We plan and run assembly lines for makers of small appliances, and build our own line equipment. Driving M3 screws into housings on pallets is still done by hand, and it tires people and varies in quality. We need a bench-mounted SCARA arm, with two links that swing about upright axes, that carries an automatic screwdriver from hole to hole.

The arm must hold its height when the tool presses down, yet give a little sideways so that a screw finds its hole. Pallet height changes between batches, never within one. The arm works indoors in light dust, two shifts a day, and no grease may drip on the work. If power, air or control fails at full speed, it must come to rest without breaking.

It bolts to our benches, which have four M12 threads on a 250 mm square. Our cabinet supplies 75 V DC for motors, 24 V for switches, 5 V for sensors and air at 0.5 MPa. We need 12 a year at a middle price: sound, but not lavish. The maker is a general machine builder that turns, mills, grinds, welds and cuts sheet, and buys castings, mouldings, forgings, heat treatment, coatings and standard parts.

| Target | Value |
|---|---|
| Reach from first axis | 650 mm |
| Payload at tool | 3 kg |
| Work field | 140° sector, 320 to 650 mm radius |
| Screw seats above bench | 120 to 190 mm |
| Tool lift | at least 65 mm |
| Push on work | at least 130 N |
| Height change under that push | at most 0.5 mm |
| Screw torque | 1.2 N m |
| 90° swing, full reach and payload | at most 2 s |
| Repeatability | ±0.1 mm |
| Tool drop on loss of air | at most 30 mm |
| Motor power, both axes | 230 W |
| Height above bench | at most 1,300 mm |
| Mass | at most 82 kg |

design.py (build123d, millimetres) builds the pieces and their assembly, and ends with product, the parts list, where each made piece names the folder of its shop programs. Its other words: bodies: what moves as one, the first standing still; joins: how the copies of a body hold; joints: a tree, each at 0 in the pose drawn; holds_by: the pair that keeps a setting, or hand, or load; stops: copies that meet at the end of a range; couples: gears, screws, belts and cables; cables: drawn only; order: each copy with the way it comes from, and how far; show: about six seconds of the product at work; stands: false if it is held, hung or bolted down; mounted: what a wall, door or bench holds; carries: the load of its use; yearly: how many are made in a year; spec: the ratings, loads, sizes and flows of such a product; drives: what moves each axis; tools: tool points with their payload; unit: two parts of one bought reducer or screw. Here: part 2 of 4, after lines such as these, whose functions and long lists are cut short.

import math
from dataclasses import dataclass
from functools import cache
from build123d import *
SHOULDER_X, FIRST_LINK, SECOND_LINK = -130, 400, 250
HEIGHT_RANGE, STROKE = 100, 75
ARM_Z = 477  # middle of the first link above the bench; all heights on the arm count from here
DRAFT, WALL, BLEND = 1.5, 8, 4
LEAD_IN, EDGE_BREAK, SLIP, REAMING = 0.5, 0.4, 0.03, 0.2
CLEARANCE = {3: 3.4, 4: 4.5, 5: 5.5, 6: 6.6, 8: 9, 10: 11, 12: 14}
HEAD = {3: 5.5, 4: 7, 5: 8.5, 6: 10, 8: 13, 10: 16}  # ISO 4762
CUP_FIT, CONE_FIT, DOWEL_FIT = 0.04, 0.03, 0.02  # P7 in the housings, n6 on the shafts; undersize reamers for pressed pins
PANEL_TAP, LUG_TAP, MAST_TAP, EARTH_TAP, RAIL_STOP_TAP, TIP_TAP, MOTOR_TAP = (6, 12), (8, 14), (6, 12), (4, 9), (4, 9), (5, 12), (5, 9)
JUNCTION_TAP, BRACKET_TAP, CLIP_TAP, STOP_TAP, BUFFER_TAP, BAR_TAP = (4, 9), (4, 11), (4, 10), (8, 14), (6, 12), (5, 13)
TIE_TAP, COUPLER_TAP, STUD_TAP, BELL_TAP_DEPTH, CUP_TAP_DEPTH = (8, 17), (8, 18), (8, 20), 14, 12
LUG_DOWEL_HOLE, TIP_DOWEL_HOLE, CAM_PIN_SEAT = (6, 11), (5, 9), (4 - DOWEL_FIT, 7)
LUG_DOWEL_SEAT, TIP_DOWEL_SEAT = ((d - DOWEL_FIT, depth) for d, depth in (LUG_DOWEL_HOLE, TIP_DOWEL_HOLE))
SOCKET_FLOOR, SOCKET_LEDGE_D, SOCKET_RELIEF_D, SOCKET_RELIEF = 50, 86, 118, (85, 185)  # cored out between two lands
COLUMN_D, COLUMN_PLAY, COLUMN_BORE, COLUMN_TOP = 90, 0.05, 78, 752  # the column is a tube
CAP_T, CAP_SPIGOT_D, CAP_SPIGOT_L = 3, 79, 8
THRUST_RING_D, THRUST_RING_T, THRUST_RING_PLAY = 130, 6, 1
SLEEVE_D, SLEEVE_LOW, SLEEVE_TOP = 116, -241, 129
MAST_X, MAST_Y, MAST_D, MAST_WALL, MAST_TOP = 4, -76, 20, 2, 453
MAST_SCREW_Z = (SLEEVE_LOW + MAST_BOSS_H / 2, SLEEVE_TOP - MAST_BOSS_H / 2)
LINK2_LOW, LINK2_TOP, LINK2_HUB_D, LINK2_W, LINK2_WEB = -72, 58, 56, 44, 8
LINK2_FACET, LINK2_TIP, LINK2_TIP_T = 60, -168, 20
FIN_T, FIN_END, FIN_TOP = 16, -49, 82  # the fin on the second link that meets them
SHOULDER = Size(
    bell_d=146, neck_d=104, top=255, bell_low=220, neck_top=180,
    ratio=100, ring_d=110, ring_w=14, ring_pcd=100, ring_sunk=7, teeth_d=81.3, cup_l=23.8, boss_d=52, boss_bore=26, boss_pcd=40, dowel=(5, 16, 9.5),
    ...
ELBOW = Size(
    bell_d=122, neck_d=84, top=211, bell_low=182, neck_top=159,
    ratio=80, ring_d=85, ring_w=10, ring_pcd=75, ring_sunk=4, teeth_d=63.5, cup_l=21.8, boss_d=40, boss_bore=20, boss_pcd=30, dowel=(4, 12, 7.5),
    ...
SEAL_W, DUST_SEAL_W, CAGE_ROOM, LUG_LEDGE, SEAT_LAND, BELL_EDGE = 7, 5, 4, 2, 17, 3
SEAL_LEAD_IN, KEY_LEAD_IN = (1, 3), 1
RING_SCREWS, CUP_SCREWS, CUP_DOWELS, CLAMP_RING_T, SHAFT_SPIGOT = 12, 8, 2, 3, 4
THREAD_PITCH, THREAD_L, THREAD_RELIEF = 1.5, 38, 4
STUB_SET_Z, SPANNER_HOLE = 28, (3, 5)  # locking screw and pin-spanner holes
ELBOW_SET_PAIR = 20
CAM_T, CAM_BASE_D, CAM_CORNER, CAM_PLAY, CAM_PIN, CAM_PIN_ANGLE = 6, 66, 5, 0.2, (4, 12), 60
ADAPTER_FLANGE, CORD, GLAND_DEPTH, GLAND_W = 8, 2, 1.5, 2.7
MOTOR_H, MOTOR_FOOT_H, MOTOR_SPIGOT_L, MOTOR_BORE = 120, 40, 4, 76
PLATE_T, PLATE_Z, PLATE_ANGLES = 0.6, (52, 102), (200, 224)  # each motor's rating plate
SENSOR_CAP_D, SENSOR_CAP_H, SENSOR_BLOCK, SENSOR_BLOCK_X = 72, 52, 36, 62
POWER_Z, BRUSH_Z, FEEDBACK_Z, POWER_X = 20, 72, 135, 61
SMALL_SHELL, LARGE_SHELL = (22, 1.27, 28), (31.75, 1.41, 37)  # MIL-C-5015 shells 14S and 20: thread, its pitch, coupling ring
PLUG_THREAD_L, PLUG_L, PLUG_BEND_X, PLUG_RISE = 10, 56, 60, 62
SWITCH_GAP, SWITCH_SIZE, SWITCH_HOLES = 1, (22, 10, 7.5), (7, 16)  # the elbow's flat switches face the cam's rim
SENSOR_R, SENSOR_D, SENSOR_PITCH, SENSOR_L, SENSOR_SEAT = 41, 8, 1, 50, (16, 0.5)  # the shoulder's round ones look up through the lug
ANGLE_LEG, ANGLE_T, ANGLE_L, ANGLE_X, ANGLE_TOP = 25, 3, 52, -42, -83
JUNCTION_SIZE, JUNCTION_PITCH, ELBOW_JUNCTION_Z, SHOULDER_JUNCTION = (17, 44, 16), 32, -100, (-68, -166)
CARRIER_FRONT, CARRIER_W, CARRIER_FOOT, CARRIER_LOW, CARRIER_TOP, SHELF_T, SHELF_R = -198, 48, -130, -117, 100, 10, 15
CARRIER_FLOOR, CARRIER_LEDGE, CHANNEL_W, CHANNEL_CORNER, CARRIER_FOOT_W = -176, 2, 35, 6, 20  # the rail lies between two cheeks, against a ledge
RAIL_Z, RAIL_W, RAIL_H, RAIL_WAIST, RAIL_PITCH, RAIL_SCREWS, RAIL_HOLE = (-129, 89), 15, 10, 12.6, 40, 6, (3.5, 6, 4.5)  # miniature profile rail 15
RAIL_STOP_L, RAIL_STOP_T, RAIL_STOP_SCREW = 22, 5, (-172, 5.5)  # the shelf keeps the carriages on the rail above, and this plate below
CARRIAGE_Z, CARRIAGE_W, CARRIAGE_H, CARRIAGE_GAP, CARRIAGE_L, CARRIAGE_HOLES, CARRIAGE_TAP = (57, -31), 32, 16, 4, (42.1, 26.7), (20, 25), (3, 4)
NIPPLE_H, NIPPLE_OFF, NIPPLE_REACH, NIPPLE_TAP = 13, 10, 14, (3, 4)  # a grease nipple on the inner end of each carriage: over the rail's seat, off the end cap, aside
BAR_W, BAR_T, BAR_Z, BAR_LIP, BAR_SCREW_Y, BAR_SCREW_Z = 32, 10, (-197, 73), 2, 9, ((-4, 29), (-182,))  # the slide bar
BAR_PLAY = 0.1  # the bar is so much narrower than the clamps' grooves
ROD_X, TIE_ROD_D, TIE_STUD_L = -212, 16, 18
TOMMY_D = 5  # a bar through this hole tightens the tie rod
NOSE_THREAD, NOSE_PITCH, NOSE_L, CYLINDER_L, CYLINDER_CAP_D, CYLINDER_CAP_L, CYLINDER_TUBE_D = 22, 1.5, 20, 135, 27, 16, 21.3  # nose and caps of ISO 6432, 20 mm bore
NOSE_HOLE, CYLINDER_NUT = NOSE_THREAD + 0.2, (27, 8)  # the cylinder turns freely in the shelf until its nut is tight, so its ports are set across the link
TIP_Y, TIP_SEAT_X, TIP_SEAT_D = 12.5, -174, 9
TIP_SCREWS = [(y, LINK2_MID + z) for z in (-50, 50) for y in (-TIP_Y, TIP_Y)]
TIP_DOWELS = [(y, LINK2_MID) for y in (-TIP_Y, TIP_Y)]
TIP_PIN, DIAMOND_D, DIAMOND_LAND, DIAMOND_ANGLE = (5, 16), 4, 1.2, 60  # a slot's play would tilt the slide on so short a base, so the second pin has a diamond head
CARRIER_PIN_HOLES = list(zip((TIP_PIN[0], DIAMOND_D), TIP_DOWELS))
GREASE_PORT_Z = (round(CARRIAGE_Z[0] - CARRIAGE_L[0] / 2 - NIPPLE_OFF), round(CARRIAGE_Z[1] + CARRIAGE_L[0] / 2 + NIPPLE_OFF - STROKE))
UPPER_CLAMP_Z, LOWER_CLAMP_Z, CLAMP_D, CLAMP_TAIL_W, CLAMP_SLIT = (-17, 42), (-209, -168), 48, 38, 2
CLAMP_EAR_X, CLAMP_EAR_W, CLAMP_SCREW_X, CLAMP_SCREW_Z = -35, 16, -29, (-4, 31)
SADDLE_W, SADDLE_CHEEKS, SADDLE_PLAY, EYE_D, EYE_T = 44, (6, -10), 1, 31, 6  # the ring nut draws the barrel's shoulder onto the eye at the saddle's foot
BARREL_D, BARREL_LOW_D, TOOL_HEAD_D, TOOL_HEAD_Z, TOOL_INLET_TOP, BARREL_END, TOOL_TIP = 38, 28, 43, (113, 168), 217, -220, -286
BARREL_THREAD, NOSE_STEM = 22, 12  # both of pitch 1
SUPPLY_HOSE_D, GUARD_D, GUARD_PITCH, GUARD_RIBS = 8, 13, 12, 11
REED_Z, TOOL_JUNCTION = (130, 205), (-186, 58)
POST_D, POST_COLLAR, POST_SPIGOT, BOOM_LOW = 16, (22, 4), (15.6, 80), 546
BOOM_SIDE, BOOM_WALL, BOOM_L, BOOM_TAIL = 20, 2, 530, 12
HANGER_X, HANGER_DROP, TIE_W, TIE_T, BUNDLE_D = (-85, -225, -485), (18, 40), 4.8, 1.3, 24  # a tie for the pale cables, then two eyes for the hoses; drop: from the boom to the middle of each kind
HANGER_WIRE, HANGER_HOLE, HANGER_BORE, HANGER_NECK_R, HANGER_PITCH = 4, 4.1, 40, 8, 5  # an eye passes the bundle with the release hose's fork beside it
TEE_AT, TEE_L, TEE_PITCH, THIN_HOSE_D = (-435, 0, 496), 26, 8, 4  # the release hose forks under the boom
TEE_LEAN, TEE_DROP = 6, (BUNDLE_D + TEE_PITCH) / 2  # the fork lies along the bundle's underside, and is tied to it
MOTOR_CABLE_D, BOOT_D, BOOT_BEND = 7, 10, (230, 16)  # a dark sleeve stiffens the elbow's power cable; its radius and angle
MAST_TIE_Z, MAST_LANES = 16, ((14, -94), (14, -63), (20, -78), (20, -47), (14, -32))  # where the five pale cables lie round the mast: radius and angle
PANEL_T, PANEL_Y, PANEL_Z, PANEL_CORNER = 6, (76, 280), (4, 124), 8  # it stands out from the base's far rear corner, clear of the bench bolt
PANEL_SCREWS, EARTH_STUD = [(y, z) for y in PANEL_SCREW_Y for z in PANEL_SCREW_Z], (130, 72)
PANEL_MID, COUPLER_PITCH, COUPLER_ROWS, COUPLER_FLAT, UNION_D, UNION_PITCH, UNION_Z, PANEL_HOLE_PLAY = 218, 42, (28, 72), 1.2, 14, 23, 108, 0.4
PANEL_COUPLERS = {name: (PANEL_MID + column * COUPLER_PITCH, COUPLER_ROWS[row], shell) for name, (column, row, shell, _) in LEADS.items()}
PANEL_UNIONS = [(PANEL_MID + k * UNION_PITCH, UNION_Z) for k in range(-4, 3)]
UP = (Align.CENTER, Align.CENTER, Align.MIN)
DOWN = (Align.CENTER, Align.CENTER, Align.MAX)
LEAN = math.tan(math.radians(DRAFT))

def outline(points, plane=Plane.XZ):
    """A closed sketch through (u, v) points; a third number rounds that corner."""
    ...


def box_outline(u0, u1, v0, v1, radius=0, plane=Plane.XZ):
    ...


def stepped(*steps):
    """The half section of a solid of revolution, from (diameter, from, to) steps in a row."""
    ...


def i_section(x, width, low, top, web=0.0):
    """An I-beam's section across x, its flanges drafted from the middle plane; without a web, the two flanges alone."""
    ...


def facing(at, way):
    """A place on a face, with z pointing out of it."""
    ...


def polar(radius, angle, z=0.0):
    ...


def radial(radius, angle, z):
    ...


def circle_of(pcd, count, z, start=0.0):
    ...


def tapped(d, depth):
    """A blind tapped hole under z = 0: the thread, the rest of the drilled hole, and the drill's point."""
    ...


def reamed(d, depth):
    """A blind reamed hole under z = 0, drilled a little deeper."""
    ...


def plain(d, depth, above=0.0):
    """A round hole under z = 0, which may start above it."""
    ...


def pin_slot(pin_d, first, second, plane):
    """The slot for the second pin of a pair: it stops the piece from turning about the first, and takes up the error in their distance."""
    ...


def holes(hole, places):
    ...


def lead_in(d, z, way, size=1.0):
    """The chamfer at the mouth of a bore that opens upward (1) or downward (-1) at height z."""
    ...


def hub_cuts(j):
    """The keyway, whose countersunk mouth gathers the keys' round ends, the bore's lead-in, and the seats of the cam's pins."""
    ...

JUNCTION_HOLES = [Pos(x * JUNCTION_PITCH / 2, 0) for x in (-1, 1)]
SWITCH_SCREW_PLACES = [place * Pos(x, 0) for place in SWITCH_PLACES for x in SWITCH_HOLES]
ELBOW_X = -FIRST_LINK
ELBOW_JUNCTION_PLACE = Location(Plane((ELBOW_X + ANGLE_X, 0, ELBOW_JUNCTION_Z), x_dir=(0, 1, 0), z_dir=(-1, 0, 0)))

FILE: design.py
ELBOW_SET_PLACES = [radial(LINK2_HUB_D / 2, ELBOW.key_angle, z + k * ELBOW_SET_PAIR / 2) for z in ELBOW.key_z for k in (1, -1)]


def second_link_plan(width, z):
    """The second link from above, between its flanges (the web's width) or through one: hub with two flats, beam, tip pad."""
    r, w, pad, back = LINK2_HUB_D / 2, width / 2, CARRIER_W / 2, LINK2_TIP + LINK2_TIP_T
    touch, along = polar(r, -ELBOW.key_angle), polar(1, 90 - ELBOW.key_angle)
    root = touch + along * ((w - touch.Y) / along.Y) if width > LINK2_WEB else Vector(-r - 16, w)
    flat = [] if width > LINK2_WEB else [tuple(touch + along * 14)[:2]]
    side = [(touch.X, touch.Y), *flat, (root.X, w), (back + 1 + LEAN * (pad - w), w), (back, pad), (LINK2_TIP, pad)]
    with BuildSketch(Plane.XY.offset(z)) as plan:
        with BuildLine():
            ThreePointArc((touch.X, -touch.Y), (r, 0), (touch.X, touch.Y))
            Polyline(*side, *[(x, -y) for x, y in side[::-1]])
        make_face()
        if flat:
            fillet(plan.vertices().filter_by(lambda v: LINK2_TIP < v.X < touch.X - 1 and abs(v.Y) < pad - 1), WALL)
    return plan.sketch


@cache
def second_link_skin():
    j, r = ELBOW, LINK2_HUB_D / 2
    with BuildPart() as link:
        extrude(i_section(LINK2_TIP, 2 * r + 2, LINK2_LOW, LINK2_TOP, LINK2_WEB), r - LINK2_TIP + 1, dir=(1, 0, 0))
        extrude(second_link_plan(LINK2_W, LINK2_LOW - 2), LINK2_TOP - LINK2_LOW + 4, dir=(0, 0, 1), mode=Mode.INTERSECT)
        extrude(second_link_plan(LINK2_WEB, LINK2_LOW + 2), LINK2_TOP - LINK2_LOW - 4, dir=(0, 0, 1))
        revolve(outline([(0, j.hub_low), (r - 1, j.hub_low, 1.5), (r - 1, LINK2_TOP + 6, WALL), (r - 5, j.hub_top), (0, j.hub_top)]), Axis.Z)
        root, inner = LINK2_TOP - 3, -j.spacer_d / 2 - 3
        fin = outline([(FIN_END - 10, root), (FIN_END, LINK2_TOP + 8, WALL), (FIN_END, FIN_TOP, BLEND), (inner, FIN_TOP, 2), (inner, j.hub_top - 3), (inner + 5, j.hub_top - 3), (inner + 5, root)])
        extrude(fin, FIN_T / 2, both=True, taper=DRAFT)
    return link.part


def make_second_link():
    j = ELBOW
    with BuildPart() as link:
        add(second_link_skin())
        Hole(j.shaft_d / 2)
        add([hub_cuts(j), *holes(plain(6, 10, 1), ELBOW_SET_PLACES)], mode=Mode.SUBTRACT)
        add(holes(tapped(*TIP_TAP), [facing((LINK2_TIP, y, z), (-1, 0, 0)) for y, z in TIP_SCREWS]), mode=Mode.SUBTRACT)  # 25 x 100 pattern
        add(holes(reamed(*TIP_DOWEL_SEAT), [facing((LINK2_TIP, y, z), (-1, 0, 0)) for y, z in TIP_DOWELS]), mode=Mode.SUBTRACT)
    return link.part


# ======== Turned pieces
COLUMN_L = COLUMN_TOP - SOCKET_FLOOR
HEIGHT_STOP_Z = ARM_Z + SLEEVE_TOP + HEIGHT_RANGE + HEAD[6] / 2  # a screw's head ends the height setting
HEIGHT_STOP_PLACE = radial(COLUMN_D / 2 - COLUMN_PLAY / 2, 90, HEIGHT_STOP_Z - SOCKET_FLOOR)


def turned(points):
    with BuildPart() as piece:
        revolve(outline(points), Axis.Z)
    return piece.part


def make_column():
    r, bore, seat = (COLUMN_D - COLUMN_PLAY) / 2, COLUMN_BORE / 2, CAP_SPIGOT_D / 2
    with BuildPart() as column:
        revolve(outline([(bore, 0), (r - LEAD_IN, 0), (r, LEAD_IN), (r, COLUMN_L - 1), (r - 1, COLUMN_L), (seat + LEAD_IN, COLUMN_L), (seat, COLUMN_L - LEAD_IN),
                         (seat, COLUMN_L - CAP_SPIGOT_L - 2), (bore, COLUMN_L - CAP_SPIGOT_L - 2)]), Axis.Z)
        add(HEIGHT_STOP_PLACE * plain(6, 10, 1), mode=Mode.SUBTRACT)
    return column.part


def column_cap_outline():
    r, spigot = COLUMN_D / 2 - 1, CAP_SPIGOT_D / 2 + 0.025  # pressed in
    return [(0, -CAP_SPIGOT_L), (spigot - LEAD_IN, -CAP_SPIGOT_L), (spigot, LEAD_IN - CAP_SPIGOT_L), (spigot, 0), (r, 0), (r, CAP_T - 1), (r - 1, CAP_T), (0, CAP_T)]


def make_column_cap():
    return turned(column_cap_outline())


def make_thrust_ring():
    with BuildPart() as ring:
        Cylinder(THRUST_RING_D / 2, THRUST_RING_T, align=UP)
        Hole((COLUMN_D + THRUST_RING_PLAY) / 2)
    return ring.part


def shaft_outline(j, stock=0.0):
    """Spigot for the cup, collar, upper bearing's seat, a sliding fit for hub and lower bearing with a cone that leads into them, and the thread; stock is left for grinding."""
    spigot, collar, seat, slip, thread = j.boss_bore / 2 - 0.01 + stock, j.collar_d / 2, (j.shaft_d + CONE_FIT) / 2 + stock, (j.shaft_d - SLIP) / 2 + stock, j.thread / 2
    top, neck, end, root = j.cup_low + SHAFT_SPIGOT, j.stub_top + 1, j.stub_top - THREAD_L, j.thread / 2 - 1.2
    return [(0, end), (root, end), (thread, end + 1.2), (thread, neck - THREAD_RELIEF), (root, neck - THREAD_RELIEF), (root, neck), (thread, neck), (slip, neck + slip - thread),
            (slip, j.seat - 2), (seat, j.seat - 1), (seat, j.seat + j.bearing_t), (collar, j.seat + j.bearing_t), (collar, j.cup_low), (spigot, j.cup_low),
            (spigot, top - LEAD_IN), (spigot - LEAD_IN, top), (0, top)]


def cup_dowel_places(j, z):
    """Midway between two of the cup's screws, on their circle."""
    return circle_of(j.boss_pcd, CUP_DOWELS, z, 180 / CUP_SCREWS)


def make_joint_shaft(j):
    width, _, length, depth = j.key
    with BuildPart() as shaft:
        revolve(outline(shaft_outline(j)), Axis.Z)
        for z in j.key_z:
            with BuildSketch(Plane((j.shaft_d / 2 - depth, 0, z), x_dir=(0, 0, 1), z_dir=(1, 0, 0))):
                SlotOverall(length, width)
            extrude(amount=depth, mode=Mode.SUBTRACT)
        add(holes(tapped(j.screw, CUP_TAP_DEPTH), circle_of(j.boss_pcd, CUP_SCREWS, j.cup_low)), mode=Mode.SUBTRACT)
        add(holes(reamed(*j.dowel_seat), cup_dowel_places(j, j.cup_low)), mode=Mode.SUBTRACT)
    return shaft.part


def seal_ring_outline(j, bore_d, length, stock=0.0):
    """From the hub's side to an inner ring: a long lead-in for the seal's lip, the face that it runs on, and a neck that clears the bearing's cage."""
    bore, r, neck, (rise, run) = bore_d / 2, j.spacer_d / 2, j.abutment_d / 2, SEAL_LEAD_IN
    return [(bore + LEAD_IN, 0), (r - rise, 0), (r + stock, run * (1 + stock / rise)), (r + stock, length - CAGE_ROOM), (neck, length - CAGE_ROOM), (neck, length),
            (bore + LEAD_IN, length), (bore, length - LEAD_IN), (bore, LEAD_IN)]


def spacer_outline(j, stock=0.0):
    return seal_ring_outline(j, j.shaft_d, j.seat - j.hub_top, stock)


def make_spacer(j):
    return turned(spacer_outline(j))


def distance_ring_outline(j, stock=0.0):
    return seal_ring_outline(j, j.shaft_d + SLIP, j.cam_z - j.lower_seat, stock)


def make_distance_ring(j):
    """It goes on from below, through the dust seal that runs on it, and is ground to suit, so that the stub nut, drawn tight, preloads the bearings.

    The lower seal is fitted only after this trial"""
    return turned(distance_ring_outline(j))


def make_switch_cam(j):
    """A disc under the hub, pressed on one pin and clocked by the other; the flanks of its lobe are radial."""
    start, end = j.cam_lobe
    with BuildPart() as cam:
        with BuildSketch() as plan:
            with BuildLine():
                lobe = CenterArc((0, 0), j.cam_d / 2, start, end - start)
                base = CenterArc((0, 0), CAM_BASE_D / 2, end, 360 - (end - start))
                Line(lobe @ 1, base @ 0)
                Line(base @ 1, lobe @ 0)
            make_face()
            fillet(plan.vertices().filter_by(lambda v: math.hypot(v.X, v.Y) < CAM_BASE_D / 2 + 1), CAM_CORNER)
        extrude(amount=CAM_T, dir=(0, 0, 1))
        Hole((j.shaft_d + CAM_PLAY) / 2)
        add(lead_in(j.shaft_d + CAM_PLAY, CAM_T, 1, LEAD_IN), mode=Mode.SUBTRACT)
        with Locations(j.cam_pins[0]):
            Hole(CAM_PIN_SEAT[0] / 2)
        extrude(pin_slot(CAM_PIN[0], *j.cam_pins, Plane.XY), CAM_T, mode=Mode.SUBTRACT)
    return cam.part


def stub_length(j):
    return j.stub_top - j.stub_low


def stub_set_place(j):
    return radial(j.stub_d / 2, 90, stub_length(j) - STUB_SET_Z)


def spanner_holes(j):
    return [facing(polar((j.stub_d + j.thread) / 4, angle), (0, 0, -1)) for angle in (0, 180)]


def make_stub_nut(j):
    with BuildPart() as nut:
        Cylinder(j.stub_d / 2, stub_length(j), align=UP)
        Hole(j.thread / 2)
        chamfer(nut.edges().filter_by(GeomType.CIRCLE), LEAD_IN)
        add([stub_set_place(j) * plain(5, 9, 1), *holes(plain(*SPANNER_HOLE), spanner_holes(j))], mode=Mode.SUBTRACT)
    return nut.part


def make_clamp_ring(j):
    """Of heat-treated plate, so that the screws' heads don't sink in; it also keeps the cup's dowels in"""
    with BuildPart() as ring:
        Cylinder(j.boss_d / 2, CLAMP_RING_T, align=UP)
        Hole(j.boss_bore / 2)
        with PolarLocations(j.boss_pcd / 2, CUP_SCREWS):
            Hole(CLEARANCE[j.screw] / 2)
    return ring.part


def adapter_outline(j):
    """It centres on the ring gear below and centres the motor above; an O-ring lies in a step at each mouth."""
    ring, spigot, flange, neck, h = j.ring_d / 2, j.spigot_d / 2, j.adapter_d / 2, j.adapter_neck / 2, j.adapter_h
    return [(ring + GLAND_W, 0), (flange, 0), (flange, ADAPTER_FLANGE - LEAD_IN), (flange - LEAD_IN, ADAPTER_FLANGE), (neck, ADAPTER_FLANGE), (neck, h - 1), (neck - 1, h),
            (spigot + GLAND_W, h), (spigot + GLAND_W, h - GLAND_DEPTH), (spigot + LEAD_IN, h - GLAND_DEPTH), (spigot, h - GLAND_DEPTH - LEAD_IN), (spigot, j.adapter_recess),
            (ring, j.adapter_recess), (ring, GLAND_DEPTH + LEAD_IN), (ring + LEAD_IN, GLAND_DEPTH), (ring + GLAND_W, GLAND_DEPTH)]


def make_motor_adapter(j):
    with BuildPart() as adapter:
        revolve(outline(adapter_outline(j)), Axis.Z)
        with PolarLocations(j.adapter_pcd / 2, 4, 45):
            Hole(CLEARANCE[j.screw] / 2)
        add(holes(tapped(*MOTOR_TAP), circle_of(j.motor_pcd, 4, j.adapter_h, 45)), mode=Mode.SUBTRACT)  # blind, so that no grease passes the O-ring
    return adapter.part


TIE_ROD_L = UPPER_CLAMP_Z[0] - LOWER_CLAMP_Z[1]
TOMMY_PLACE = radial(TIE_ROD_D / 2, 0, TIE_ROD_L / 2)


def tie_rod_outline():
    r, top = TIE_ROD_D / 2, TIE_ROD_L
    return [(0, 0), (r - LEAD_IN, 0), (r, LEAD_IN), (r, top - LEAD_IN), (r - LEAD_IN, top), (3.1, top), (3.1, top + 3), (4, top + 3), (4, top + TIE_STUD_L - 1), (3, top + TIE_STUD_L), (0, top + TIE_STUD_L)]


def make_tie_rod():
    with BuildPart() as rod:
        revolve(outline(tie_rod_outline()), Axis.Z)
        add([facing((0, 0, 0), (0, 0, -1)) * tapped(*TIE_TAP), TOMMY_PLACE * plain(TOMMY_D, TIE_ROD_D + 1, 1)], mode=Mode.SUBTRACT)
    return rod.part


POST_L = BOOM_LOW - MAST_TOP
POST_PIN = (10, 4)


def post_outline():
    """A spigot that turns in the mast, a collar that rides on its end, and a pin that locates the boom for welding."""
    (spigot, sunk), (collar, t), (pin, high), r = POST_SPIGOT, POST_COLLAR, POST_PIN, POST_D / 2
    return [(0, -sunk), (spigot / 2 - 1, -sunk), (spigot / 2, 1 - sunk), (spigot / 2, 0), (collar / 2, 0), (collar / 2, t - 1), (collar / 2 - 1, t), (r, t),
            (r, POST_L), (pin / 2 - 0.05, POST_L), (pin / 2 - 0.05, POST_L + high - LEAD_IN), (pin / 2 - LEAD_IN, POST_L + high), (0, POST_L + high)]


def make_boom_post():
    return turned(post_outline())


# ======== Sawn and laser-cut pieces
def make_mast():
    with BuildPart() as mast:
        with BuildSketch(Plane.XY.offset(SLEEVE_LOW)):
            Circle(MAST_D / 2)
            Circle(MAST_D / 2 - MAST_WALL, mode=Mode.SUBTRACT)
        extrude(amount=MAST_TOP - SLEEVE_LOW)
        chamfer(mast.edges().filter_by(GeomType.CIRCLE), EDGE_BREAK)
        for z in MAST_SCREW_Z:  # the screw's head passes the near wall and bears on the far one
            with Locations(facing((0, 0, z), (0, -1, 0))):
                add([plain(HEAD[6] + 1, 0, MAST_D), plain(CLEARANCE[6], MAST_D)], mode=Mode.SUBTRACT)
    return mast.part


def make_boom():
    with BuildPart() as boom:
        with BuildSketch(Plane.YZ.offset(BOOM_TAIL)):
            RectangleRounded(BOOM_SIDE, BOOM_SIDE, BOOM_WALL)
            Rectangle(BOOM_SIDE - 2 * BOOM_WALL, BOOM_SIDE - 2 * BOOM_WALL, mode=Mode.SUBTRACT)
        extrude(amount=-BOOM_L)
        add([plain(POST_PIN[0], BOOM_SIDE), *holes(plain(HANGER_HOLE, BOOM_SIDE), [Pos(x, 0) for x in HANGER_X[1:]])], mode=Mode.SUBTRACT)
    return boom.part


HANGER_R, HANGER_TOP = (HANGER_BORE + HANGER_WIRE) / 2, BOOM_SIDE - BOOM_WALL
HANGER_NECK = math.degrees(math.acos(HANGER_NECK_R / (HANGER_NECK_R + HANGER_R)))  # this bend brings the eye's middle under the stem
HANGER_STEM = HANGER_TOP + HANGER_DROP[1] - (HANGER_NECK_R + HANGER_R) * math.sin(math.radians(HANGER_NECK))

def make_hose_hanger():
    """An eye of one turn of wire; its stem passes the boom's lower wall at z = 0, where it is welded, and stops on the upper one."""
    with BuildLine(Plane.YZ) as line:
        stem = Line((0, HANGER_TOP), (0, HANGER_TOP - HANGER_STEM))
        JernArc(stem @ 1, stem % 1, HANGER_NECK_R, HANGER_NECK)
    with BuildLine() as turn:
        Helix(HANGER_PITCH, HANGER_PITCH, HANGER_R)
    shank, middle = line.wire(), Vector(0, 0, -HANGER_DROP[1])
    coil = Plane(middle, x_dir=shank @ 1 - middle, z_dir=(-1, 0, 0)) * turn.wire()
    with BuildPart() as eye:
        for path, start in ((shank, 0), (coil, 1)):
            with BuildSketch(Plane(shank @ start, z_dir=shank % start)):
                Circle(HANGER_WIRE / 2)
            sweep(path=path, is_frenet=path is coil)
    return eye.part


def make_switch_bracket():
    """A length of steel angle, drawn about the elbow's axis."""
    x, z, leg, t = ANGLE_X, ANGLE_TOP, ANGLE_LEG, ANGLE_T
    with BuildPart() as bracket:
        extrude(outline([(x, z), (x - leg, z), (x - leg, z - t), (x - t, z - t), (x - t, z - leg), (x, z - leg)]), ANGLE_L / 2, both=True)
        add(holes(plain(3, t), SWITCH_SCREW_PLACES), mode=Mode.SUBTRACT)
        add(holes(plain(CLEARANCE[4], 0, t), [Pos(-ELBOW_X, 0) * ELBOW_JUNCTION_PLACE * p for p in JUNCTION_HOLES]), mode=Mode.SUBTRACT)
    return bracket.part


def panel_outline():
    return box_outline(*PANEL_Y, *PANEL_Z, PANEL_CORNER, Plane.XY)


PANEL_HOLES = [(CLEARANCE[5], [EARTH_STUD]), (CLEARANCE[6], PANEL_SCREWS), (UNION_D + PANEL_HOLE_PLAY, PANEL_UNIONS)]


def coupler_section(shell, play=0.0):
    """A round with one flat, which keeps a coupler from turning in the panel."""
    r = (shell[0] + play) / 2
    with BuildSketch() as section:
        Circle(r)
        split(bisect_by=Plane.XZ.offset(COUPLER_FLAT - r))
    return section.sketch


def coupler_holes():
    return [Pos(y, z) * coupler_section(shell, PANEL_HOLE_PLAY) for y, z, shell in PANEL_COUPLERS.values()]


def make_connector_panel():
    """A plate for the leads' couplers, the hose unions and the earth stud."""
    with BuildPart() as panel:
        extrude(panel_outline(), PANEL_T)
        for d, places in PANEL_HOLES:
            with Locations(*[(y, z, PANEL_T) for y, z in places]):
                Hole(d / 2)
        for hole in coupler_holes():
            extrude(hole, PANEL_T, dir=(0, 0, 1), mode=Mode.SUBTRACT)
    return panel.part


# ======== Milled pieces of the slide
PORT_BOLT_PLACE, FILLER_PLACE = (facing((CARRIER_FLOOR - NIPPLE_H, -CARRIER_W / 2, z), (0, -1, 0)) for z in GREASE_PORT_Z)
RAIL_STOP_PLACES = [facing((RAIL_STOP_SCREW[0], side * RAIL_STOP_SCREW[1], CARRIER_FOOT), (0, 0, -1)) for side in (-1, 1)]
TOOL_JUNCTION_PLACE = Location(Plane((TOOL_JUNCTION[0], CARRIER_W / 2, TOOL_JUNCTION[1]), x_dir=(0, 0, 1), z_dir=(0, 1, 0)))
SHELF_LOW, SHELF_FRONT, CHEEK_T = CARRIER_TOP - SHELF_T, ROD_X - SHELF_R, (CARRIER_W - CHANNEL_W) / 2
RAIL_PLANE = Plane((CARRIER_FLOOR, 0, 0), x_dir=(0, 0, 1), z_dir=(-1, 0, 0))  # the rail's seat: x runs up the rail, and z toward the tool
RAIL_HOLES = [Pos(sum(RAIL_Z) / 2 + (k - (RAIL_SCREWS - 1) / 2) * RAIL_PITCH, 0) for k in range(RAIL_SCREWS)]
CARRIAGE_SCREWS = [(z + x * CARRIAGE_HOLES[0] / 2, y * CARRIAGE_HOLES[1] / 2) for z in CARRIAGE_Z for x in (-1, 1) for y in (-1, 1)]
UPPER_BAR_SCREWS, LOWER_BAR_SCREWS = ([(z, y) for z in heights for y in (-BAR_SCREW_Y, BAR_SCREW_Y)] for heights in BAR_SCREW_Z)
CARRIAGE_SCREW_SUNK, BAR_SCREW_SUNK = 3.5, 5.5


def carrier_front(plane=RAIL_PLANE):
    """The carrier from the front: below the cheeks it tapers to a foot under the rail's end."""
    half = [(CARRIER_TOP, CARRIER_W / 2), (CARRIER_LOW + CHEEK_T, CARRIER_W / 2, 10), (CARRIER_FOOT, CARRIER_FOOT_W / 2, 3)]
    return outline([*half, *[(p[0], -p[1], *p[2:]) for p in half[::-1]]], plane)


def make_carrier():
    wall, start = CHANNEL_W / 2, CARRIER_FOOT - 2 * CHANNEL_CORNER
    with BuildPart() as carrier:
        extrude(carrier_front(RAIL_PLANE.offset(CARRIER_FLOOR - LINK2_TIP)), LINK2_TIP - SHELF_FRONT, dir=(-1, 0, 0))
        extrude(box_outline(SHELF_FRONT, CARRIER_FRONT, start, SHELF_LOW), CARRIER_W, both=True, mode=Mode.SUBTRACT)
        extrude(box_outline(start, SHELF_LOW, -wall, wall, CHANNEL_CORNER, RAIL_PLANE.offset(CARRIER_LEDGE)), CARRIER_W, dir=(-1, 0, 0), mode=Mode.SUBTRACT)
        with BuildSketch(RAIL_PLANE):
            add(box_outline(start, SHELF_LOW, -wall, RAIL_W / 2, CHANNEL_CORNER, Plane.XY))
            with Locations((SHELF_LOW - CHANNEL_CORNER, 0)):
                SlotOverall(CHANNEL_W, 2 * CHANNEL_CORNER, rotation=90)
        extrude(amount=CARRIER_LEDGE, mode=Mode.SUBTRACT)
        add([Pos(ROD_X, 0, CARRIER_TOP) * plain(NOSE_HOLE, SHELF_T), *holes(plain(3, CARRIER_W), [Location(RAIL_PLANE) * p for p in RAIL_HOLES])], mode=Mode.SUBTRACT)
        with Locations(*[facing((TIP_SEAT_X, y, z), (-1, 0, 0)) for y, z in TIP_SCREWS]):
            add([plain(TIP_SEAT_D, 0, 8), plain(CLEARANCE[5], LINK2_TIP - TIP_SEAT_X)], mode=Mode.SUBTRACT)
        add([facing((LINK2_TIP, y, z), (1, 0, 0)) * plain(d, 12) for d, (y, z) in CARRIER_PIN_HOLES], mode=Mode.SUBTRACT)
        add(holes(tapped(*RAIL_STOP_TAP), RAIL_STOP_PLACES), mode=Mode.SUBTRACT)
        add([PORT_BOLT_PLACE * plain(6, CHEEK_T), FILLER_PLACE * plain(8, CHEEK_T), *holes(plain(4, CHEEK_T), [TOOL_JUNCTION_PLACE * p for p in JUNCTION_HOLES])], mode=Mode.SUBTRACT)
    return carrier.part


def make_rail_stop():
    """A piece of flat bar under the carrier's foot, which catches the lower carriage 3 mm past the stroke"""
    with BuildPart() as stop:
        with Locations((LINK2_TIP, 0, CARRIER_FOOT)):
            Box(RAIL_STOP_L, CARRIER_FOOT_W, RAIL_STOP_T, align=(Align.MAX, Align.CENTER, Align.MAX))
        add(holes(plain(CLEARANCE[RAIL_STOP_TAP[0]], 0, RAIL_STOP_T), RAIL_STOP_PLACES), mode=Mode.SUBTRACT)
    return stop.part


def slide_bar_outline():
    return box_outline(*BAR_Z, (BAR_PLAY - BAR_W) / 2, (BAR_W - BAR_PLAY) / 2, 3, Plane.XY)


def make_slide_bar():
    """It lies on both carriages and carries both clamps; z = 0 is on the carriages."""
    with BuildPart() as bar:
        extrude(slide_bar_outline(), BAR_T)
        chamfer(bar.edges().group_by(Axis.Z)[-1], LEAD_IN)  # it leads into the clamps' grooves
        with Locations(*[(z, y, BAR_T) for z, y in CARRIAGE_SCREWS]):
            CounterBoreHole(CLEARANCE[3] / 2, 3, CARRIAGE_SCREW_SUNK)
        with Locations(*[facing((z, y, 0), (0, 0, -1)) for z, y in UPPER_BAR_SCREWS + LOWER_BAR_SCREWS]):
            CounterBoreHole(CLEARANCE[5] / 2, (HEAD[5] + 1) / 2, BAR_SCREW_SUNK)
    return bar.part


ROD_OFFSET, BAR_OFFSET = SECOND_LINK + ROD_X, SECOND_LINK + CARRIER_FLOOR - CARRIAGE_H - BAR_T  # the clamps are drawn about the tool's axis
CLAMP_BACK = BAR_OFFSET + BAR_LIP


def bar_seat(screws):
    """The groove in a clamp's tail that locates it on the slide bar, and the threads for its screws."""
    with BuildPart() as cut:
        with Locations((BAR_OFFSET, 0, 0)):
            Box(2 * BAR_LIP, BAR_W, -4 * BAR_Z[0], align=(Align.MIN, Align.CENTER, Align.CENTER))
        add(holes(tapped(*BAR_TAP), [facing((BAR_OFFSET, y, z), (1, 0, 0)) for z, y in screws]))
    return cut.part


def upper_clamp_plan():
    with BuildSketch() as plan:
        Circle(CLAMP_D / 2)
        Rectangle(CLAMP_BACK, CLAMP_TAIL_W, align=(Align.MIN, Align.CENTER))
        Rectangle(-CLAMP_EAR_X, CLAMP_EAR_W, align=(Align.MAX, Align.CENTER))
        fillet(plan.vertices().filter_by(lambda v: abs(math.hypot(v.X, v.Y) - CLAMP_D / 2) < 0.01 and abs(v.Y) > 1), 10.5)
        fillet(plan.vertices().filter_by(lambda v: v.X > CLAMP_BACK - 1 or v.X < CLAMP_EAR_X + 1), 1.5)
    return plan.sketch


def make_upper_clamp():
    low, top = UPPER_CLAMP_Z
    with BuildPart() as clamp:
        extrude(Pos(0, 0, low) * upper_clamp_plan(), top - low)
        Hole(BARREL_D / 2)
        add(lead_in(BARREL_D, top, 1, LEAD_IN), mode=Mode.SUBTRACT)
        extrude(box_outline(CLAMP_EAR_X - 1, 0, low - 1, top + 1), CLAMP_SLIT / 2, both=True, mode=Mode.SUBTRACT)
        with Locations(*[facing((CLAMP_SCREW_X, 0, z), (0, -1, 0)) for z in CLAMP_SCREW_Z]):
            add([plain(CLEARANCE[4], 0, CLAMP_EAR_W), plain(4, CLAMP_EAR_W)], mode=Mode.SUBTRACT)
        with Locations(facing((CLAMP_SCREW_X, -CLAMP_EAR_W / 2, CLAMP_SCREW_Z[0]), (0, -1, 0)), facing((CLAMP_SCREW_X, -CLAMP_EAR_W / 2, CLAMP_SCREW_Z[1]), (0, -1, 0))):
            add(plain(HEAD[4] + 1, 0, CLAMP_D), mode=Mode.SUBTRACT)
        add([Pos(ROD_OFFSET, 0, top) * tapped(*COUPLER_TAP), facing((ROD_OFFSET, 0, low), (0, 0, -1)) * tapped(*STUD_TAP)], mode=Mode.SUBTRACT)
        add(bar_seat(UPPER_BAR_SCREWS), mode=Mode.SUBTRACT)
    return clamp.part


EYE_TOP, SADDLE_R = LOWER_CLAMP_Z[0] + EYE_T, BARREL_LOW_D / 2 + SADDLE_PLAY


def lower_clamp_plan():
    """A block behind the barrel, with a longer cheek on the side of the feed hose, and the eye."""
    w, tail, eye, (near, far) = SADDLE_W / 2, CLAMP_TAIL_W / 2, EYE_D / 2, SADDLE_CHEEKS
    return outline([(near, -w), (ROD_OFFSET - 15, -w), (CLAMP_BACK, -tail, 1.5), (CLAMP_BACK, tail, 1.5), (ROD_OFFSET - 15, w), (far, w, 3), (-eye, 6, 10), (-eye, -9, eye)], Plane.XY)


def saddle_room():
    """What is milled away above the eye, so that the barrel stands free in front."""
    (near, far), reach = SADDLE_CHEEKS, SADDLE_W
    with BuildSketch() as room:
        Polygon((near, 0), (near, -reach), (-reach, -reach), (-reach, SADDLE_R), (0, SADDLE_R), align=None)
        Circle(SADDLE_R)
    return room.sketch


def make_lower_clamp():
    low, top = LOWER_CLAMP_Z
    with BuildPart() as clamp:
        extrude(Pos(0, 0, low) * lower_clamp_plan(), top - low, dir=(0, 0, 1))
        extrude(Pos(0, 0, EYE_TOP) * saddle_room(), top - EYE_TOP, dir=(0, 0, 1), mode=Mode.SUBTRACT)
        add([Pos(0, 0, EYE_TOP) * plain(BARREL_THREAD, EYE_T), lead_in(BARREL_THREAD, EYE_TOP, 1, LEAD_IN)], mode=Mode.SUBTRACT)
        add([Pos(ROD_OFFSET, 0, top) * plain(CLEARANCE[8], top - low), bar_seat(LOWER_BAR_SCREWS)], mode=Mode.SUBTRACT)
    return clamp.part


# ======== Bought parts: fasteners
def hexagon(across_flats, z=0.0):
    with BuildSketch(Plane.XY.offset(z)) as sketch:
        RegularPolygon(across_flats / 2, 6, major_radius=False)
    return sketch.sketch


@cache
def make_cap_screw(d, length):
    r, head = d / 2, HEAD[d] / 2
    with BuildPart() as screw:
        revolve(outline([(0, -length), (r - 0.4, -length), (r, 0.4 - length), (r, 0), (head, 0), (head, 0.9 * d), (head - 0.1 * d, d), (0, d)]), Axis.Z)
        extrude(hexagon(0.8 * d, d), -0.55 * d, mode=Mode.SUBTRACT)
    return screw.part


def make_set_screw(d, length):
    with BuildPart() as screw:
        Cylinder(d / 2, length, align=DOWN)
        chamfer(screw.edges().sort_by(Axis.Z)[0], 0.5)
        extrude(hexagon(d / 2), -0.4 * d, mode=Mode.SUBTRACT)
    return screw.part


def make_tipped_screw(d, length):
    """Its brass tip spares the thread that it bears on."""
    with BuildPart() as screw:
        revolve(stepped((2.4, -length, 1.2 - length), (d, 1.2 - length, 0)), Axis.Z)
        extrude(hexagon(d / 2), -0.4 * d, mode=Mode.SUBTRACT)
    return screw.part


def make_hex_bolt(d, length, across_flats, high):
    with BuildPart() as bolt:
        extrude(hexagon(across_flats), high)
        revolve(outline([(0, 0), (across_flats, 0), (across_flats, 0.4 * high), (across_flats / 2 - 0.3, high), (0, high)]), Axis.Z, mode=Mode.INTERSECT)
        Cylinder(d / 2, length, align=DOWN)
    return bolt.part


def make_stud(d, length):
    with BuildPart() as stud:
        Cylinder(d / 2, length, align=DOWN)
        chamfer(stud.edges().filter_by(GeomType.CIRCLE), 0.4)
    return stud.part


def make_nut(d, across_flats, high):
    with BuildPart() as nut:
        extrude(hexagon(across_flats), high)
        Hole(d / 2)
    return nut.part


def make_lock_nut(d, across_flats, high):
    """ISO 7040, with its nylon ring."""
    with BuildPart() as nut:
        extrude(hexagon(across_flats), high)
        Cylinder(across_flats / 2 - 0.4, high + 1.5, align=UP)
        Hole(d / 2)
    return nut.part


def make_ring(bore, d, length):
    """A washer, bush or sleeve."""
    with BuildPart() as ring:
        Cylinder(d / 2, length, align=UP)
        Hole(bore / 2)
    return ring.part


def make_dowel(d, length):
    with BuildPart() as dowel:
        Cylinder(d / 2, length, align=UP)
        chamfer(dowel.edges().filter_by(GeomType.CIRCLE), d / 10)
    return dowel.part


def make_diamond_pin(d, length):
    """Its shank is pressed in, and the carrier covers its shoulder.

    Four flats leave two lands on its head, which lie on x, across the line to its round partner; the head so yields 0.05 along that line."""
    r, land, slope = (DIAMOND_D - SLIP) / 2, DIAMOND_LAND / 2, math.tan(math.radians(DIAMOND_ANGLE / 2))
    tip = math.sqrt(r ** 2 - land ** 2) + land / slope
    with BuildPart() as pin:
        revolve(outline([(0, 0), (d / 2 - LEAD_IN, 0), (d / 2, LEAD_IN), (d / 2, length / 2), (r, length / 2), (r, length - LEAD_IN), (r - LEAD_IN, length), (0, length)]), Axis.Z)
        with BuildSketch(Plane.XY.offset(length / 2)):
            Circle(d)
            Polygon((tip, 0), (0, tip * slope), (-tip, 0), (0, -tip * slope), align=None, mode=Mode.SUBTRACT)
        extrude(amount=length / 2, mode=Mode.SUBTRACT)
    return pin.part


def make_key(width, high, length):
    """DIN 6885 A; it lies along z, on x = 0."""
    with BuildPart() as key:
        with BuildSketch(Plane((0, 0, 0), x_dir=(0, 0, 1), z_dir=(1, 0, 0))):
            SlotOverall(length, width)
        extrude(amount=high)
    return key.part


def make_o_ring(bore):
    with BuildPart() as ring:
        Torus((bore + CORD) / 2, CORD / 2)
    return ring.part


def make_lip_seal(d, outside, w):
    """The air side lies on z = 0."""
    r, h = d / 2, (outside - d) / 2
    case = [(0.93, 0), (1, 0.1), (1, 0.9), (0.93, 1), (0.76, 1), (0.72, 0.95), (0.72, 0.28)]
    lip = [(0.3, 0.28), (0.25, 0.42), (0.38, 0.66), (0.3, 0.95), (0.23, 0.95), (-0.04, 0.72), (0.2, 0.28), (0.22, 0)]
    return turned([*[(r + a * h, b * w) for a, b in case], *[(r + a * w, b * w) for a, b in lip]])


# ======== Bought parts: bearings and reducers
def roller_cone(j):
    """Apex height, distance from there to a roller's middle, and the roller's half angle."""
    d, t, _, roller, lean, _ = j.bearing
    far = (j.shaft_d + d) / 4 / math.sin(math.radians(lean))
    return 0.47 * t - far * math.cos(math.radians(lean)), far, math.atan(roller / 2 / far)


def make_outer_ring(j):
    """Taper roller bearing; the ring's back lies on z = 0."""
    d, _, width, _, lean, _ = j.bearing
    apex, _, half = roller_cone(j)
    slope = math.tan(math.radians(lean) + half)
    return turned([(0.04 - apex * slope, 0), (d / 2, 0, 1), (d / 2, width), (0.04 + (width - apex) * slope, width)])


def make_inner_ring(j):
    d, t, _, roller, lean, count = j.bearing
    apex, far, half = roller_cone(j)
    slope, long, low, high = math.tan(math.radians(lean) - half), 0.68 * t, 0.13 * t, 0.81 * t
    small, large = (low - apex) * slope + 0.05, (high - apex) * slope + 0.05
    cage, flare = (j.shaft_d + d) / 4 + 0.2 * roller, 0.41 * t * math.tan(math.radians(lean))
    with BuildPart() as ring:
        with Locations((0, 0, (low + high) / 2)):  # the cage
            Cone(cage - flare, cage + flare, 0.82 * t)
            Cone(cage - flare - 0.8, cage + flare - 0.8, 0.82 * t, mode=Mode.SUBTRACT)
        revolve(outline([(j.shaft_d / 2, 0), (small + 0.8, 0), (small + 0.8, low), (small, low), (large, high), (large + 2, high), (large + 2, t), (j.shaft_d / 2, t, 1)]), Axis.Z)
        with Locations(*[Rot(0, 0, 360 * k / count) * Pos(0, 0, apex) * Rot(0, lean, 0) * Pos(0, 0, far) for k in range(count)]):
            Cone((far - long / 2) * math.tan(half), (far + long / 2) * math.tan(half), long)
    return ring.part


def make_ring_gear(j):
    """The circular spline; the fine teeth of the set are drawn as smooth faces"""
    with BuildPart() as ring:
        Cylinder(j.ring_d / 2, j.ring_w, align=UP)
        chamfer(ring.edges().filter_by(GeomType.CIRCLE), LEAD_IN)
        Hole(0.501 * j.teeth_d)
        with PolarLocations(j.ring_pcd / 2, RING_SCREWS):
            Hole(CLEARANCE[j.screw] / 2)
    return ring.part


def make_flexspline(j):
    r, t, low, boss = 0.4965 * j.teeth_d, 0.012 * j.teeth_d, -j.cup_l, j.boss_d / 2
    with BuildPart() as cup:
        revolve(outline([(j.boss_bore / 2, low), (boss, low), (boss, low + t), (r - t / 2, low + t, 4 * t), (r - t / 2, -t), (r, 0), (r, j.ring_w), (r - 1.5 * t, j.ring_w),
                         (r - 1.5 * t, low + 2 * t, 3 * t), (boss, low + 2 * t), (boss, low + j.cup_boss_t), (j.boss_bore / 2, low + j.cup_boss_t)]), Axis.Z)
        with PolarLocations(j.boss_pcd / 2, CUP_SCREWS):
            Hole(CLEARANCE[j.screw] / 2)
        with Locations(*cup_dowel_places(j, low + j.cup_boss_t)):
            Hole(j.dowel[0] / 2)
    return cup.part


def make_wave_generator(j):
    ball, mid, (hub, proud), (width, _, depth) = 0.07 * j.teeth_d, 0.41 * j.teeth_d, j.input_hub, j.input_key
    w, bore = j.ring_w, j.input_d / 2
    with BuildPart() as plug:
        revolve(outline([(bore, 0), (0.475 * j.teeth_d, 0), (0.475 * j.teeth_d, w), (mid + 0.4 * ball, w), (mid + 0.4 * ball, w / 2), (mid - 0.4 * ball, w / 2), (mid - 0.4 * ball, w),
                         (hub / 2, w), (hub / 2, w + proud), (bore, w + proud)]), Axis.Z)
        with Locations((0, 0, w / 2 + 1)):
            with PolarLocations(mid, 23):
                Sphere(ball / 2)
        Box(bore - depth + width + 0.3, width, w + proud, align=(Align.MIN, Align.CENTER, Align.MIN), mode=Mode.SUBTRACT)
    return plug.part


# ======== Bought parts: the DC servo motor, from its mounting face up
MOTOR_SHAFT_D, MOTOR_BEARINGS, MAGNET_Z, MAGNET_BORE, COMMUTATOR_D = 17, ((17, 40, 12, 5), (10, 30, 9, 88)), (26, 60), 60, 28
YOKE_D, YOKE_Z = 85, (21, 65)  # the steel tube behind the magnets
TACHO_Z, TACHO_D, DISC_Z, BOARD_Z, BRUSH_ANGLES = (102, 116), 56, 138, 144, (0, 90)


def input_heights(j):
    """The wave generator's two faces and the middle of its key, from the motor's mounting face."""
    low = j.ring_seat - j.motor_z
    top = low + j.ring_w + j.input_hub[1]
    return low, top, (low + top) / 2 + 0.5


def make_motor_yoke():
    """It lines the aluminium case, and closes the flux from one field magnet to the next."""
    with BuildPart() as yoke:
        revolve(box_outline(MOTOR_BORE / 2, YOKE_D / 2, *YOKE_Z), Axis.Z)
    return yoke.part


def make_motor_case(j):
    r, foot, spigot, room = j.motor_d / 2, j.motor_foot_d / 2, j.spigot_d / 2 - 0.01, MOTOR_BORE / 2
    (_, front, front_w, front_z), (_, rear, rear_w, rear_z) = MOTOR_BEARINGS
    with BuildPart() as case:
        revolve(outline([(15, -MOTOR_SPIGOT_L), (spigot - LEAD_IN, -MOTOR_SPIGOT_L), (spigot, LEAD_IN - MOTOR_SPIGOT_L), (spigot, 0), (foot - 1, 0), (foot, 1), (foot, MOTOR_FOOT_H - (foot - r) / 2), (r, MOTOR_FOOT_H),
                         (r, BRUSH_Z - 0.7), (r - 0.7, BRUSH_Z), (r, BRUSH_Z + 0.7), (r, MOTOR_H, 3), (TACHO_D / 2, MOTOR_H), (TACHO_D / 2, TACHO_Z[0] - 2), (12, TACHO_Z[0] - 2), (12, rear_z + rear_w),
                         (rear / 2, rear_z + rear_w), (rear / 2, rear_z), (room, rear_z), (room, front_z + front_w), (front / 2, front_z + front_w), (front / 2, front_z), (15, front_z)]), Axis.Z)
        with Locations((room + 2, 0, POWER_Z)):  # power receptacle, MIL-C-5015 shell 14S
            Box(POWER_X - room - 2, 30, 30, align=(Align.MIN, Align.CENTER, Align.CENTER))
        add(make_motor_yoke(), mode=Mode.SUBTRACT)
        with Locations(radial(POWER_X, 0, POWER_Z)):
            Cylinder(SMALL_SHELL[0] / 2, PLUG_THREAD_L, align=UP)
        with Locations(*[radial(r + 1, angle, BRUSH_Z) for angle in BRUSH_ANGLES]):
            Cylinder(16, 5, align=DOWN)
            Cylinder(6, r - room + 3, align=DOWN, mode=Mode.SUBTRACT)
        with Locations(*circle_of(j.motor_pcd, 4, MOTOR_H, 45)):  # seats for the nuts
            Cylinder(5, 4, align=DOWN)
            Hole(CLEARANCE[5] / 2)
    return case.part


def make_rating_plate(j):
    r, (start, end) = j.motor_d / 2, PLATE_ANGLES
    with BuildPart() as plate:
        revolve(box_outline(r, r + PLATE_T, *PLATE_Z, plane=Plane.XZ.rotated((0, 0, start))), Axis.Z, end - start)
    return plate.part


def make_armature(j):
    """Shaft, laminated core, end windings, commutator and the tachometer's rotor; the winding fills the slots up to their mouths, and all is drawn as one piece"""
    low, top, key_z = input_heights(j)
    (width, length, depth), (core_low, core_top) = j.input_key, MAGNET_Z
    with BuildPart() as rotor:
        revolve(stepped((j.input_d, low + 0.5, top), (MOTOR_SHAFT_D, top, 19), (50, 19, core_low), (MAGNET_BORE - 1.4, core_low, core_top), (50, core_top, 65), (COMMUTATOR_D, 65, 80), (14, 80, 87.5),
                        (10, 87.5, TACHO_Z[0]), (28, *TACHO_Z), (6, TACHO_Z[1], DISC_Z + 1)), Axis.Z)
        with Locations((0, 0, core_low)):
            with PolarLocations(MAGNET_BORE / 2, 13):
                Box(8, 2.5, core_top - core_low, align=UP, mode=Mode.SUBTRACT)
        add(Pos(j.input_d / 2 - depth, 0, key_z) * make_key(width, width, length), mode=Mode.SUBTRACT)
        add(facing((0, 0, low + 0.5), (0, 0, -1)) * plain(j.screw, 12), mode=Mode.SUBTRACT)
    return rotor.part


def make_field_magnet():
    with BuildPart() as magnet:
        revolve(box_outline(MAGNET_BORE / 2, MOTOR_BORE / 2, *MAGNET_Z), Axis.Z, 70)
    return magnet.part


def make_motor_bearing(bore, d, width):
    r, mid = (d - bore) / 8, (d + bore) / 4
    groove = lambda z, way: [(mid - way * r, z), (mid - way * r, z + way), (mid + way * r, z + way), (mid + way * r, z)]
    return turned([(bore / 2 + 0.02, 0), *groove(0, 1), (d / 2, 0), (d / 2, width), *groove(width, -1), (bore / 2 + 0.02, width)])


def make_brush(j):
    """Cap, holder and carbon; z = 0 is the cap's seat."""
    reach = j.motor_d / 2 + 1 - COMMUTATOR_D / 2
    with BuildPart() as brush:
        revolve(outline([(0, 8 - reach), (6, 8 - reach), (6, 0), (15, 0), (15, 7, 2.5), (0, 7)]), Axis.Z)
        Box(6, 6, reach - 0.02, align=DOWN)
        with Locations((0, 0, 7)):
            Box(2, 20, 3, mode=Mode.SUBTRACT)
    return brush.part


def make_sensor_cap():
    r = SENSOR_CAP_D / 2
    with BuildPart() as cap:
        revolve(outline([(0, 0), (r, 0), (r, SENSOR_CAP_H, 2), (0, SENSOR_CAP_H)]), Axis.Z)
        with Locations((0, 0, FEEDBACK_Z - MOTOR_H)):  # feedback receptacle, MIL-C-5015 shell 20
            Box(SENSOR_BLOCK_X, SENSOR_BLOCK, SENSOR_BLOCK, align=(Align.MIN, Align.CENTER, Align.CENTER))
        with Locations(radial(SENSOR_BLOCK_X, 0, FEEDBACK_Z - MOTOR_H)):
            Cylinder(LARGE_SHELL[0] / 2, PLUG_THREAD_L, align=UP)
        add([plain(SENSOR_CAP_D - 6, 0, SENSOR_CAP_H - 3), plain(max(SHOULDER.motor_d, ELBOW.motor_d), 10)], mode=Mode.SUBTRACT)
    return cap.part


def make_code_disc():
    return turned([(3, -8), (8, -8), (8, 0), (24, 0), (24, 1), (3, 1)])


def make_encoder_board():
    """The sensor board on three posts, with the light fork that reads the disc's two tracks and its index, comparator, line driver and header."""
    gap = BOARD_Z - DISC_Z
    with BuildPart() as board:
        Cylinder(32, 1.6, align=UP)
        Hole(6)
        with PolarLocations(30, 3):
            Cylinder(1.8, BOARD_Z - MOTOR_H, align=DOWN)
        with Locations((-24, 0, 0)):
            Box(12, 12, gap + 5, align=DOWN)
        with Locations((-20, 0, 0.5 - gap)):
            Box(11, 12, 3, mode=Mode.SUBTRACT)
        with Locations((0, 0, 1.6)):
            with Locations((-4, 17), (-4, -17)):
                Box(19, 6.5, 4, align=UP)
            with Locations((22, 0)):
                Box(6, 20, 8, align=UP)
            with Locations((-20, 6), (-20, -6)):
                Cylinder(3, 5, align=UP)
    return board.part


# ======== Bought parts: plugs and switches
@cache
def make_straight_plug(shell):
    thread, _, ring = shell
    with BuildPart() as plug:
        revolve(stepped((ring, 0, 17), (ring - 5, 17, 21), (ring - 2, 21, 27), (ring - 6, 27, 31), (ring, 31, 38), (ring - 3, 38, 46), (ring - 16, 46, PLUG_L)), Axis.Z)
        with Locations((0, 0, PLUG_L - 3)):  # cable clamp
            Box(ring - 10, ring - 16, 4)
        add(plain(thread, 0, PLUG_THREAD_L + 1), mode=Mode.SUBTRACT)
    return plug.part


def make_cable_sleeve():
    """It leaves the plug along z and sags toward x."""
    radius, angle = BOOT_BEND
    with BuildPart() as sleeve:
        with BuildSketch():
            Circle(BOOT_D / 2)
            Circle(MOTOR_CABLE_D / 2 + 0.1, mode=Mode.SUBTRACT)
        revolve(axis=Axis((radius, 0, 0), (0, 1, 0)), revolution_arc=angle)
    return sleeve.part


def make_feedback_plug():
    """An angled plug: it mates along z, and its cable leaves along x."""
    bend, shell = 17, 29
    with BuildPart() as plug:
        revolve(stepped((LARGE_SHELL[2], 0, 19), (shell, 19, 30), (41, 30, 37), (shell, 37, PLUG_BEND_X - bend)), Axis.Z)
        with BuildSketch(Plane.XY.offset(PLUG_BEND_X - bend)):
            Circle(shell / 2)
        revolve(axis=Axis((bend, 0, PLUG_BEND_X - bend), (0, 1, 0)), revolution_arc=90)
        with Locations(facing((0, 0, PLUG_BEND_X), (1, 0, 0))):
            add([plain(32, -bend, 30), plain(18, -30, 42), plain(16, -42, PLUG_RISE)])
        with Locations((39, 0, PLUG_BEND_X)):  # cable clamp
            Box(6, 14, 32)
        add(plain(LARGE_SHELL[0], 0, PLUG_THREAD_L + 1), mode=Mode.SUBTRACT)
    return plug.part


def make_proximity_switch():
    length, width, high = SWITCH_SIZE
    with BuildPart() as switch:
        Box(length, width, high, align=(Align.MIN, Align.CENTER, Align.MIN))
        with Locations(*[(x, 0, high) for x in SWITCH_HOLES]):
            CounterBoreHole(CLEARANCE[3] / 2, 3, 3)
    return switch.part


def make_round_switch():
    """Its sensing face lies on z = 0."""
    with BuildPart() as switch:
        revolve(stepped((SENSOR_D - 2, -SENSOR_L, 3 - SENSOR_L), (SENSOR_D, 3 - SENSOR_L, 0)), Axis.Z)
    return switch.part


def make_junction_block():
    high, length, width = JUNCTION_SIZE
    with BuildPart() as block:
        Box(length, width, high, align=UP)
        fillet(block.edges().filter_by(Axis.Z), 3)
        with Locations(*[p * Pos(0, 0, high) for p in JUNCTION_HOLES]):
            CounterBoreHole(CLEARANCE[4] / 2, 3.8, 4)
    return block.part


def make_reed_switch():
    """On a spring clip round the cylinder's tube."""
    with BuildPart() as switch:
        Cylinder(CYLINDER_TUBE_D / 2 + 0.6, 8)
        with Locations((CYLINDER_TUBE_D / 2 + 2.5, 0, 0)):
            Box(6, 7, 16)
        Hole(CYLINDER_TUBE_D / 2)
        with Locations((-5, 0, 0)):
            Box(10, CYLINDER_CAP_D, 8, align=(Align.MAX, Align.CENTER, Align.CENTER), mode=Mode.SUBTRACT)
    return switch.part


CLIP_REACH, CLIP_R, CLIP_LEGS = 10.5, 3.7, 2.4
TERMINAL_T, TERMINAL_MOUTH = 0.8, (17.8, 0, 2.5)


def make_cable_clip():
    with BuildPart() as clip:
        with BuildSketch(Plane.XZ):
            with Locations((CLIP_REACH, CLIP_R)):
                Circle(CLIP_R)
            with Locations((-5, 0)):
                Rectangle(CLIP_REACH + 5, CLIP_LEGS, align=(Align.MIN, Align.MIN))
            with Locations((CLIP_REACH, CLIP_R)):
                Circle(CLIP_R - CLIP_LEGS / 2, mode=Mode.SUBTRACT)
        extrude(amount=5, both=True)
        Hole(2.2)
    return clip.part


def make_ring_terminal(screw_d):
    with BuildPart() as terminal:
        Cylinder(4.75, TERMINAL_T, align=UP)
        Box(9, 3.4, TERMINAL_T, align=(Align.MIN, Align.CENTER, Align.MIN))
        with Locations(facing(TERMINAL_MOUTH, (1, 0, 0))):
            Cylinder(2.45, 10.5, align=DOWN)
        Hole(screw_d / 2 + 0.15)
    return terminal.part


UNION_L, UNION_THREAD_L, COUPLER_FLANGE, COUPLER_SHANK = 22, 14, 3, 24


def make_union(back, bore):
    """The flange lies on z = 0 with the hose's grip below it; the thread passes upward through the panel."""
    with BuildPart() as union:
        revolve(stepped((back, -UNION_L, -3), (19, -3, 0), (UNION_D, 0, UNION_THREAD_L)), Axis.Z)
        add(Pos(0, 0, UNION_THREAD_L) * plain(UNION_D - 5, 9), mode=Mode.SUBTRACT)
        Hole(bore / 2)
    return union.part

@cache
def make_lead_coupler(shell):
    """A closed receptacle with contacts at both ends: the robot's plug screws on above its flange, the cabinet's below its nut."""
    thread, _, ring = shell
    top = COUPLER_FLANGE + PLUG_THREAD_L
    with BuildPart() as coupler:
        revolve(stepped((ring, 0, COUPLER_FLANGE), (thread, COUPLER_FLANGE, top)), Axis.Z)
        extrude(coupler_section(shell), COUPLER_SHANK, dir=(0, 0, -1))
        add(holes(plain(thread - 6, 9), [Pos(0, 0, top), facing((0, 0, -COUPLER_SHANK), (0, 0, -1))]), mode=Mode.SUBTRACT)
    return coupler.part


def make_cable_hanger():
    """A double-loop cable tie across x: one loop is drawn tight round the boom, whose underside is at z = 0, and the cables slide in the other."""
    with BuildPart() as tie:
        with BuildSketch(Plane.YZ, mode=Mode.PRIVATE) as tight:
            RectangleRounded(BOOM_SIDE, BOOM_SIDE, BOOM_WALL, align=(Align.CENTER, Align.MIN))
        with BuildSketch(Plane.YZ, mode=Mode.PRIVATE) as slack:
            SlotCenterPoint((0, -(HANGER_DROP[0] + BOOM_SIDE / 2 + TIE_T) / 2), (0, -HANGER_DROP[0]), BOOM_SIDE)
        for loop in (tight, slack):
            extrude(offset(loop.sketch, TIE_T, mode=Mode.PRIVATE), TIE_W / 2, both=True)
        with Locations((0, 0, BOOM_SIDE + 0.5)):
            Box(8, 8, 5.5, align=UP)
        for loop in (tight, slack):
            extrude(loop.sketch, TIE_W, both=True, mode=Mode.SUBTRACT)
    return tie.part


def make_cable_tie(d):
    with BuildPart() as tie:
        Cylinder(d / 2 + TIE_T, TIE_W)
        with Locations((d / 2 + 2.5, 0, 0)):
            Box(5, 7, 7)
        Hole(d / 2)
    return tie.part


def make_tee_tie():
    """A cable tie across x, round the release hose's fork and the bundle above it; its head lies on the flank, where it passes the eye."""
    r, middle = TEE_PITCH / 2, Vector(0, TEE_DROP)
    lean = math.degrees(math.asin((BUNDLE_D / 2 - r) / math.hypot(r, TEE_DROP)) - math.atan2(r, TEE_DROP))
    flank = [Vector(r, 0) + polar(r, -lean), middle + polar(BUNDLE_D / 2, -lean)]
    with BuildPart() as tie:
        with BuildSketch(Plane.YZ, mode=Mode.PRIVATE) as loop:
            SlotCenterToCenter(TEE_PITCH, TEE_PITCH)
            with Locations(middle):
                Circle(BUNDLE_D / 2)
            Polygon(*[(p.X, p.Y) for p in flank], *[(-p.X, p.Y) for p in flank[::-1]], align=None)
        extrude(offset(loop.sketch, TIE_T, mode=Mode.PRIVATE), TIE_W / 2, both=True)
        with BuildSketch(Plane.YZ):
            with Locations((flank[0] + flank[1]) / 2 + polar(2.5, -lean)):
                Rectangle(5, 7, rotation=-lean)
        extrude(amount=3.5, both=True)
        extrude(loop.sketch, TIE_W, both=True, mode=Mode.SUBTRACT)
    return tie.part


def make_mast_tie():
    """A cable tie that holds the pale cables to the mast."""
    with BuildPart() as tie:
        with BuildSketch(mode=Mode.PRIVATE) as loop:
            Circle(MAST_D / 2)
            with Locations(*[polar(*lane) for lane in MAST_LANES]):
                Circle(MOTOR_CABLE_D / 2 + 0.2)
            make_hull()
        extrude(offset(loop.sketch, TIE_T, mode=Mode.PRIVATE), TIE_W / 2, both=True)
        with Locations((-MAST_D / 2 - 2.5, 0, 0)):
            Box(5, 7, 7)
        extrude(loop.sketch, TIE_W, both=True, mode=Mode.SUBTRACT)
    return tie.part


def make_hose_guard():
    """A ribbed tube that keeps the supply hose from kinking above the screwdriver."""
    bore, root, crest = SUPPLY_HOSE_D / 2 + 0.1, SUPPLY_HOSE_D / 2 + 1, GUARD_D / 2
    ribs = [(r, (k + share) * GUARD_PITCH) for k in range(GUARD_RIBS) for r, share in ((root, 0), (root, 0.2), (crest, 0.4), (crest, 0.8))]
    return turned([(bore, 0), *ribs, (root, GUARD_RIBS * GUARD_PITCH), (bore, GUARD_RIBS * GUARD_PITCH)])
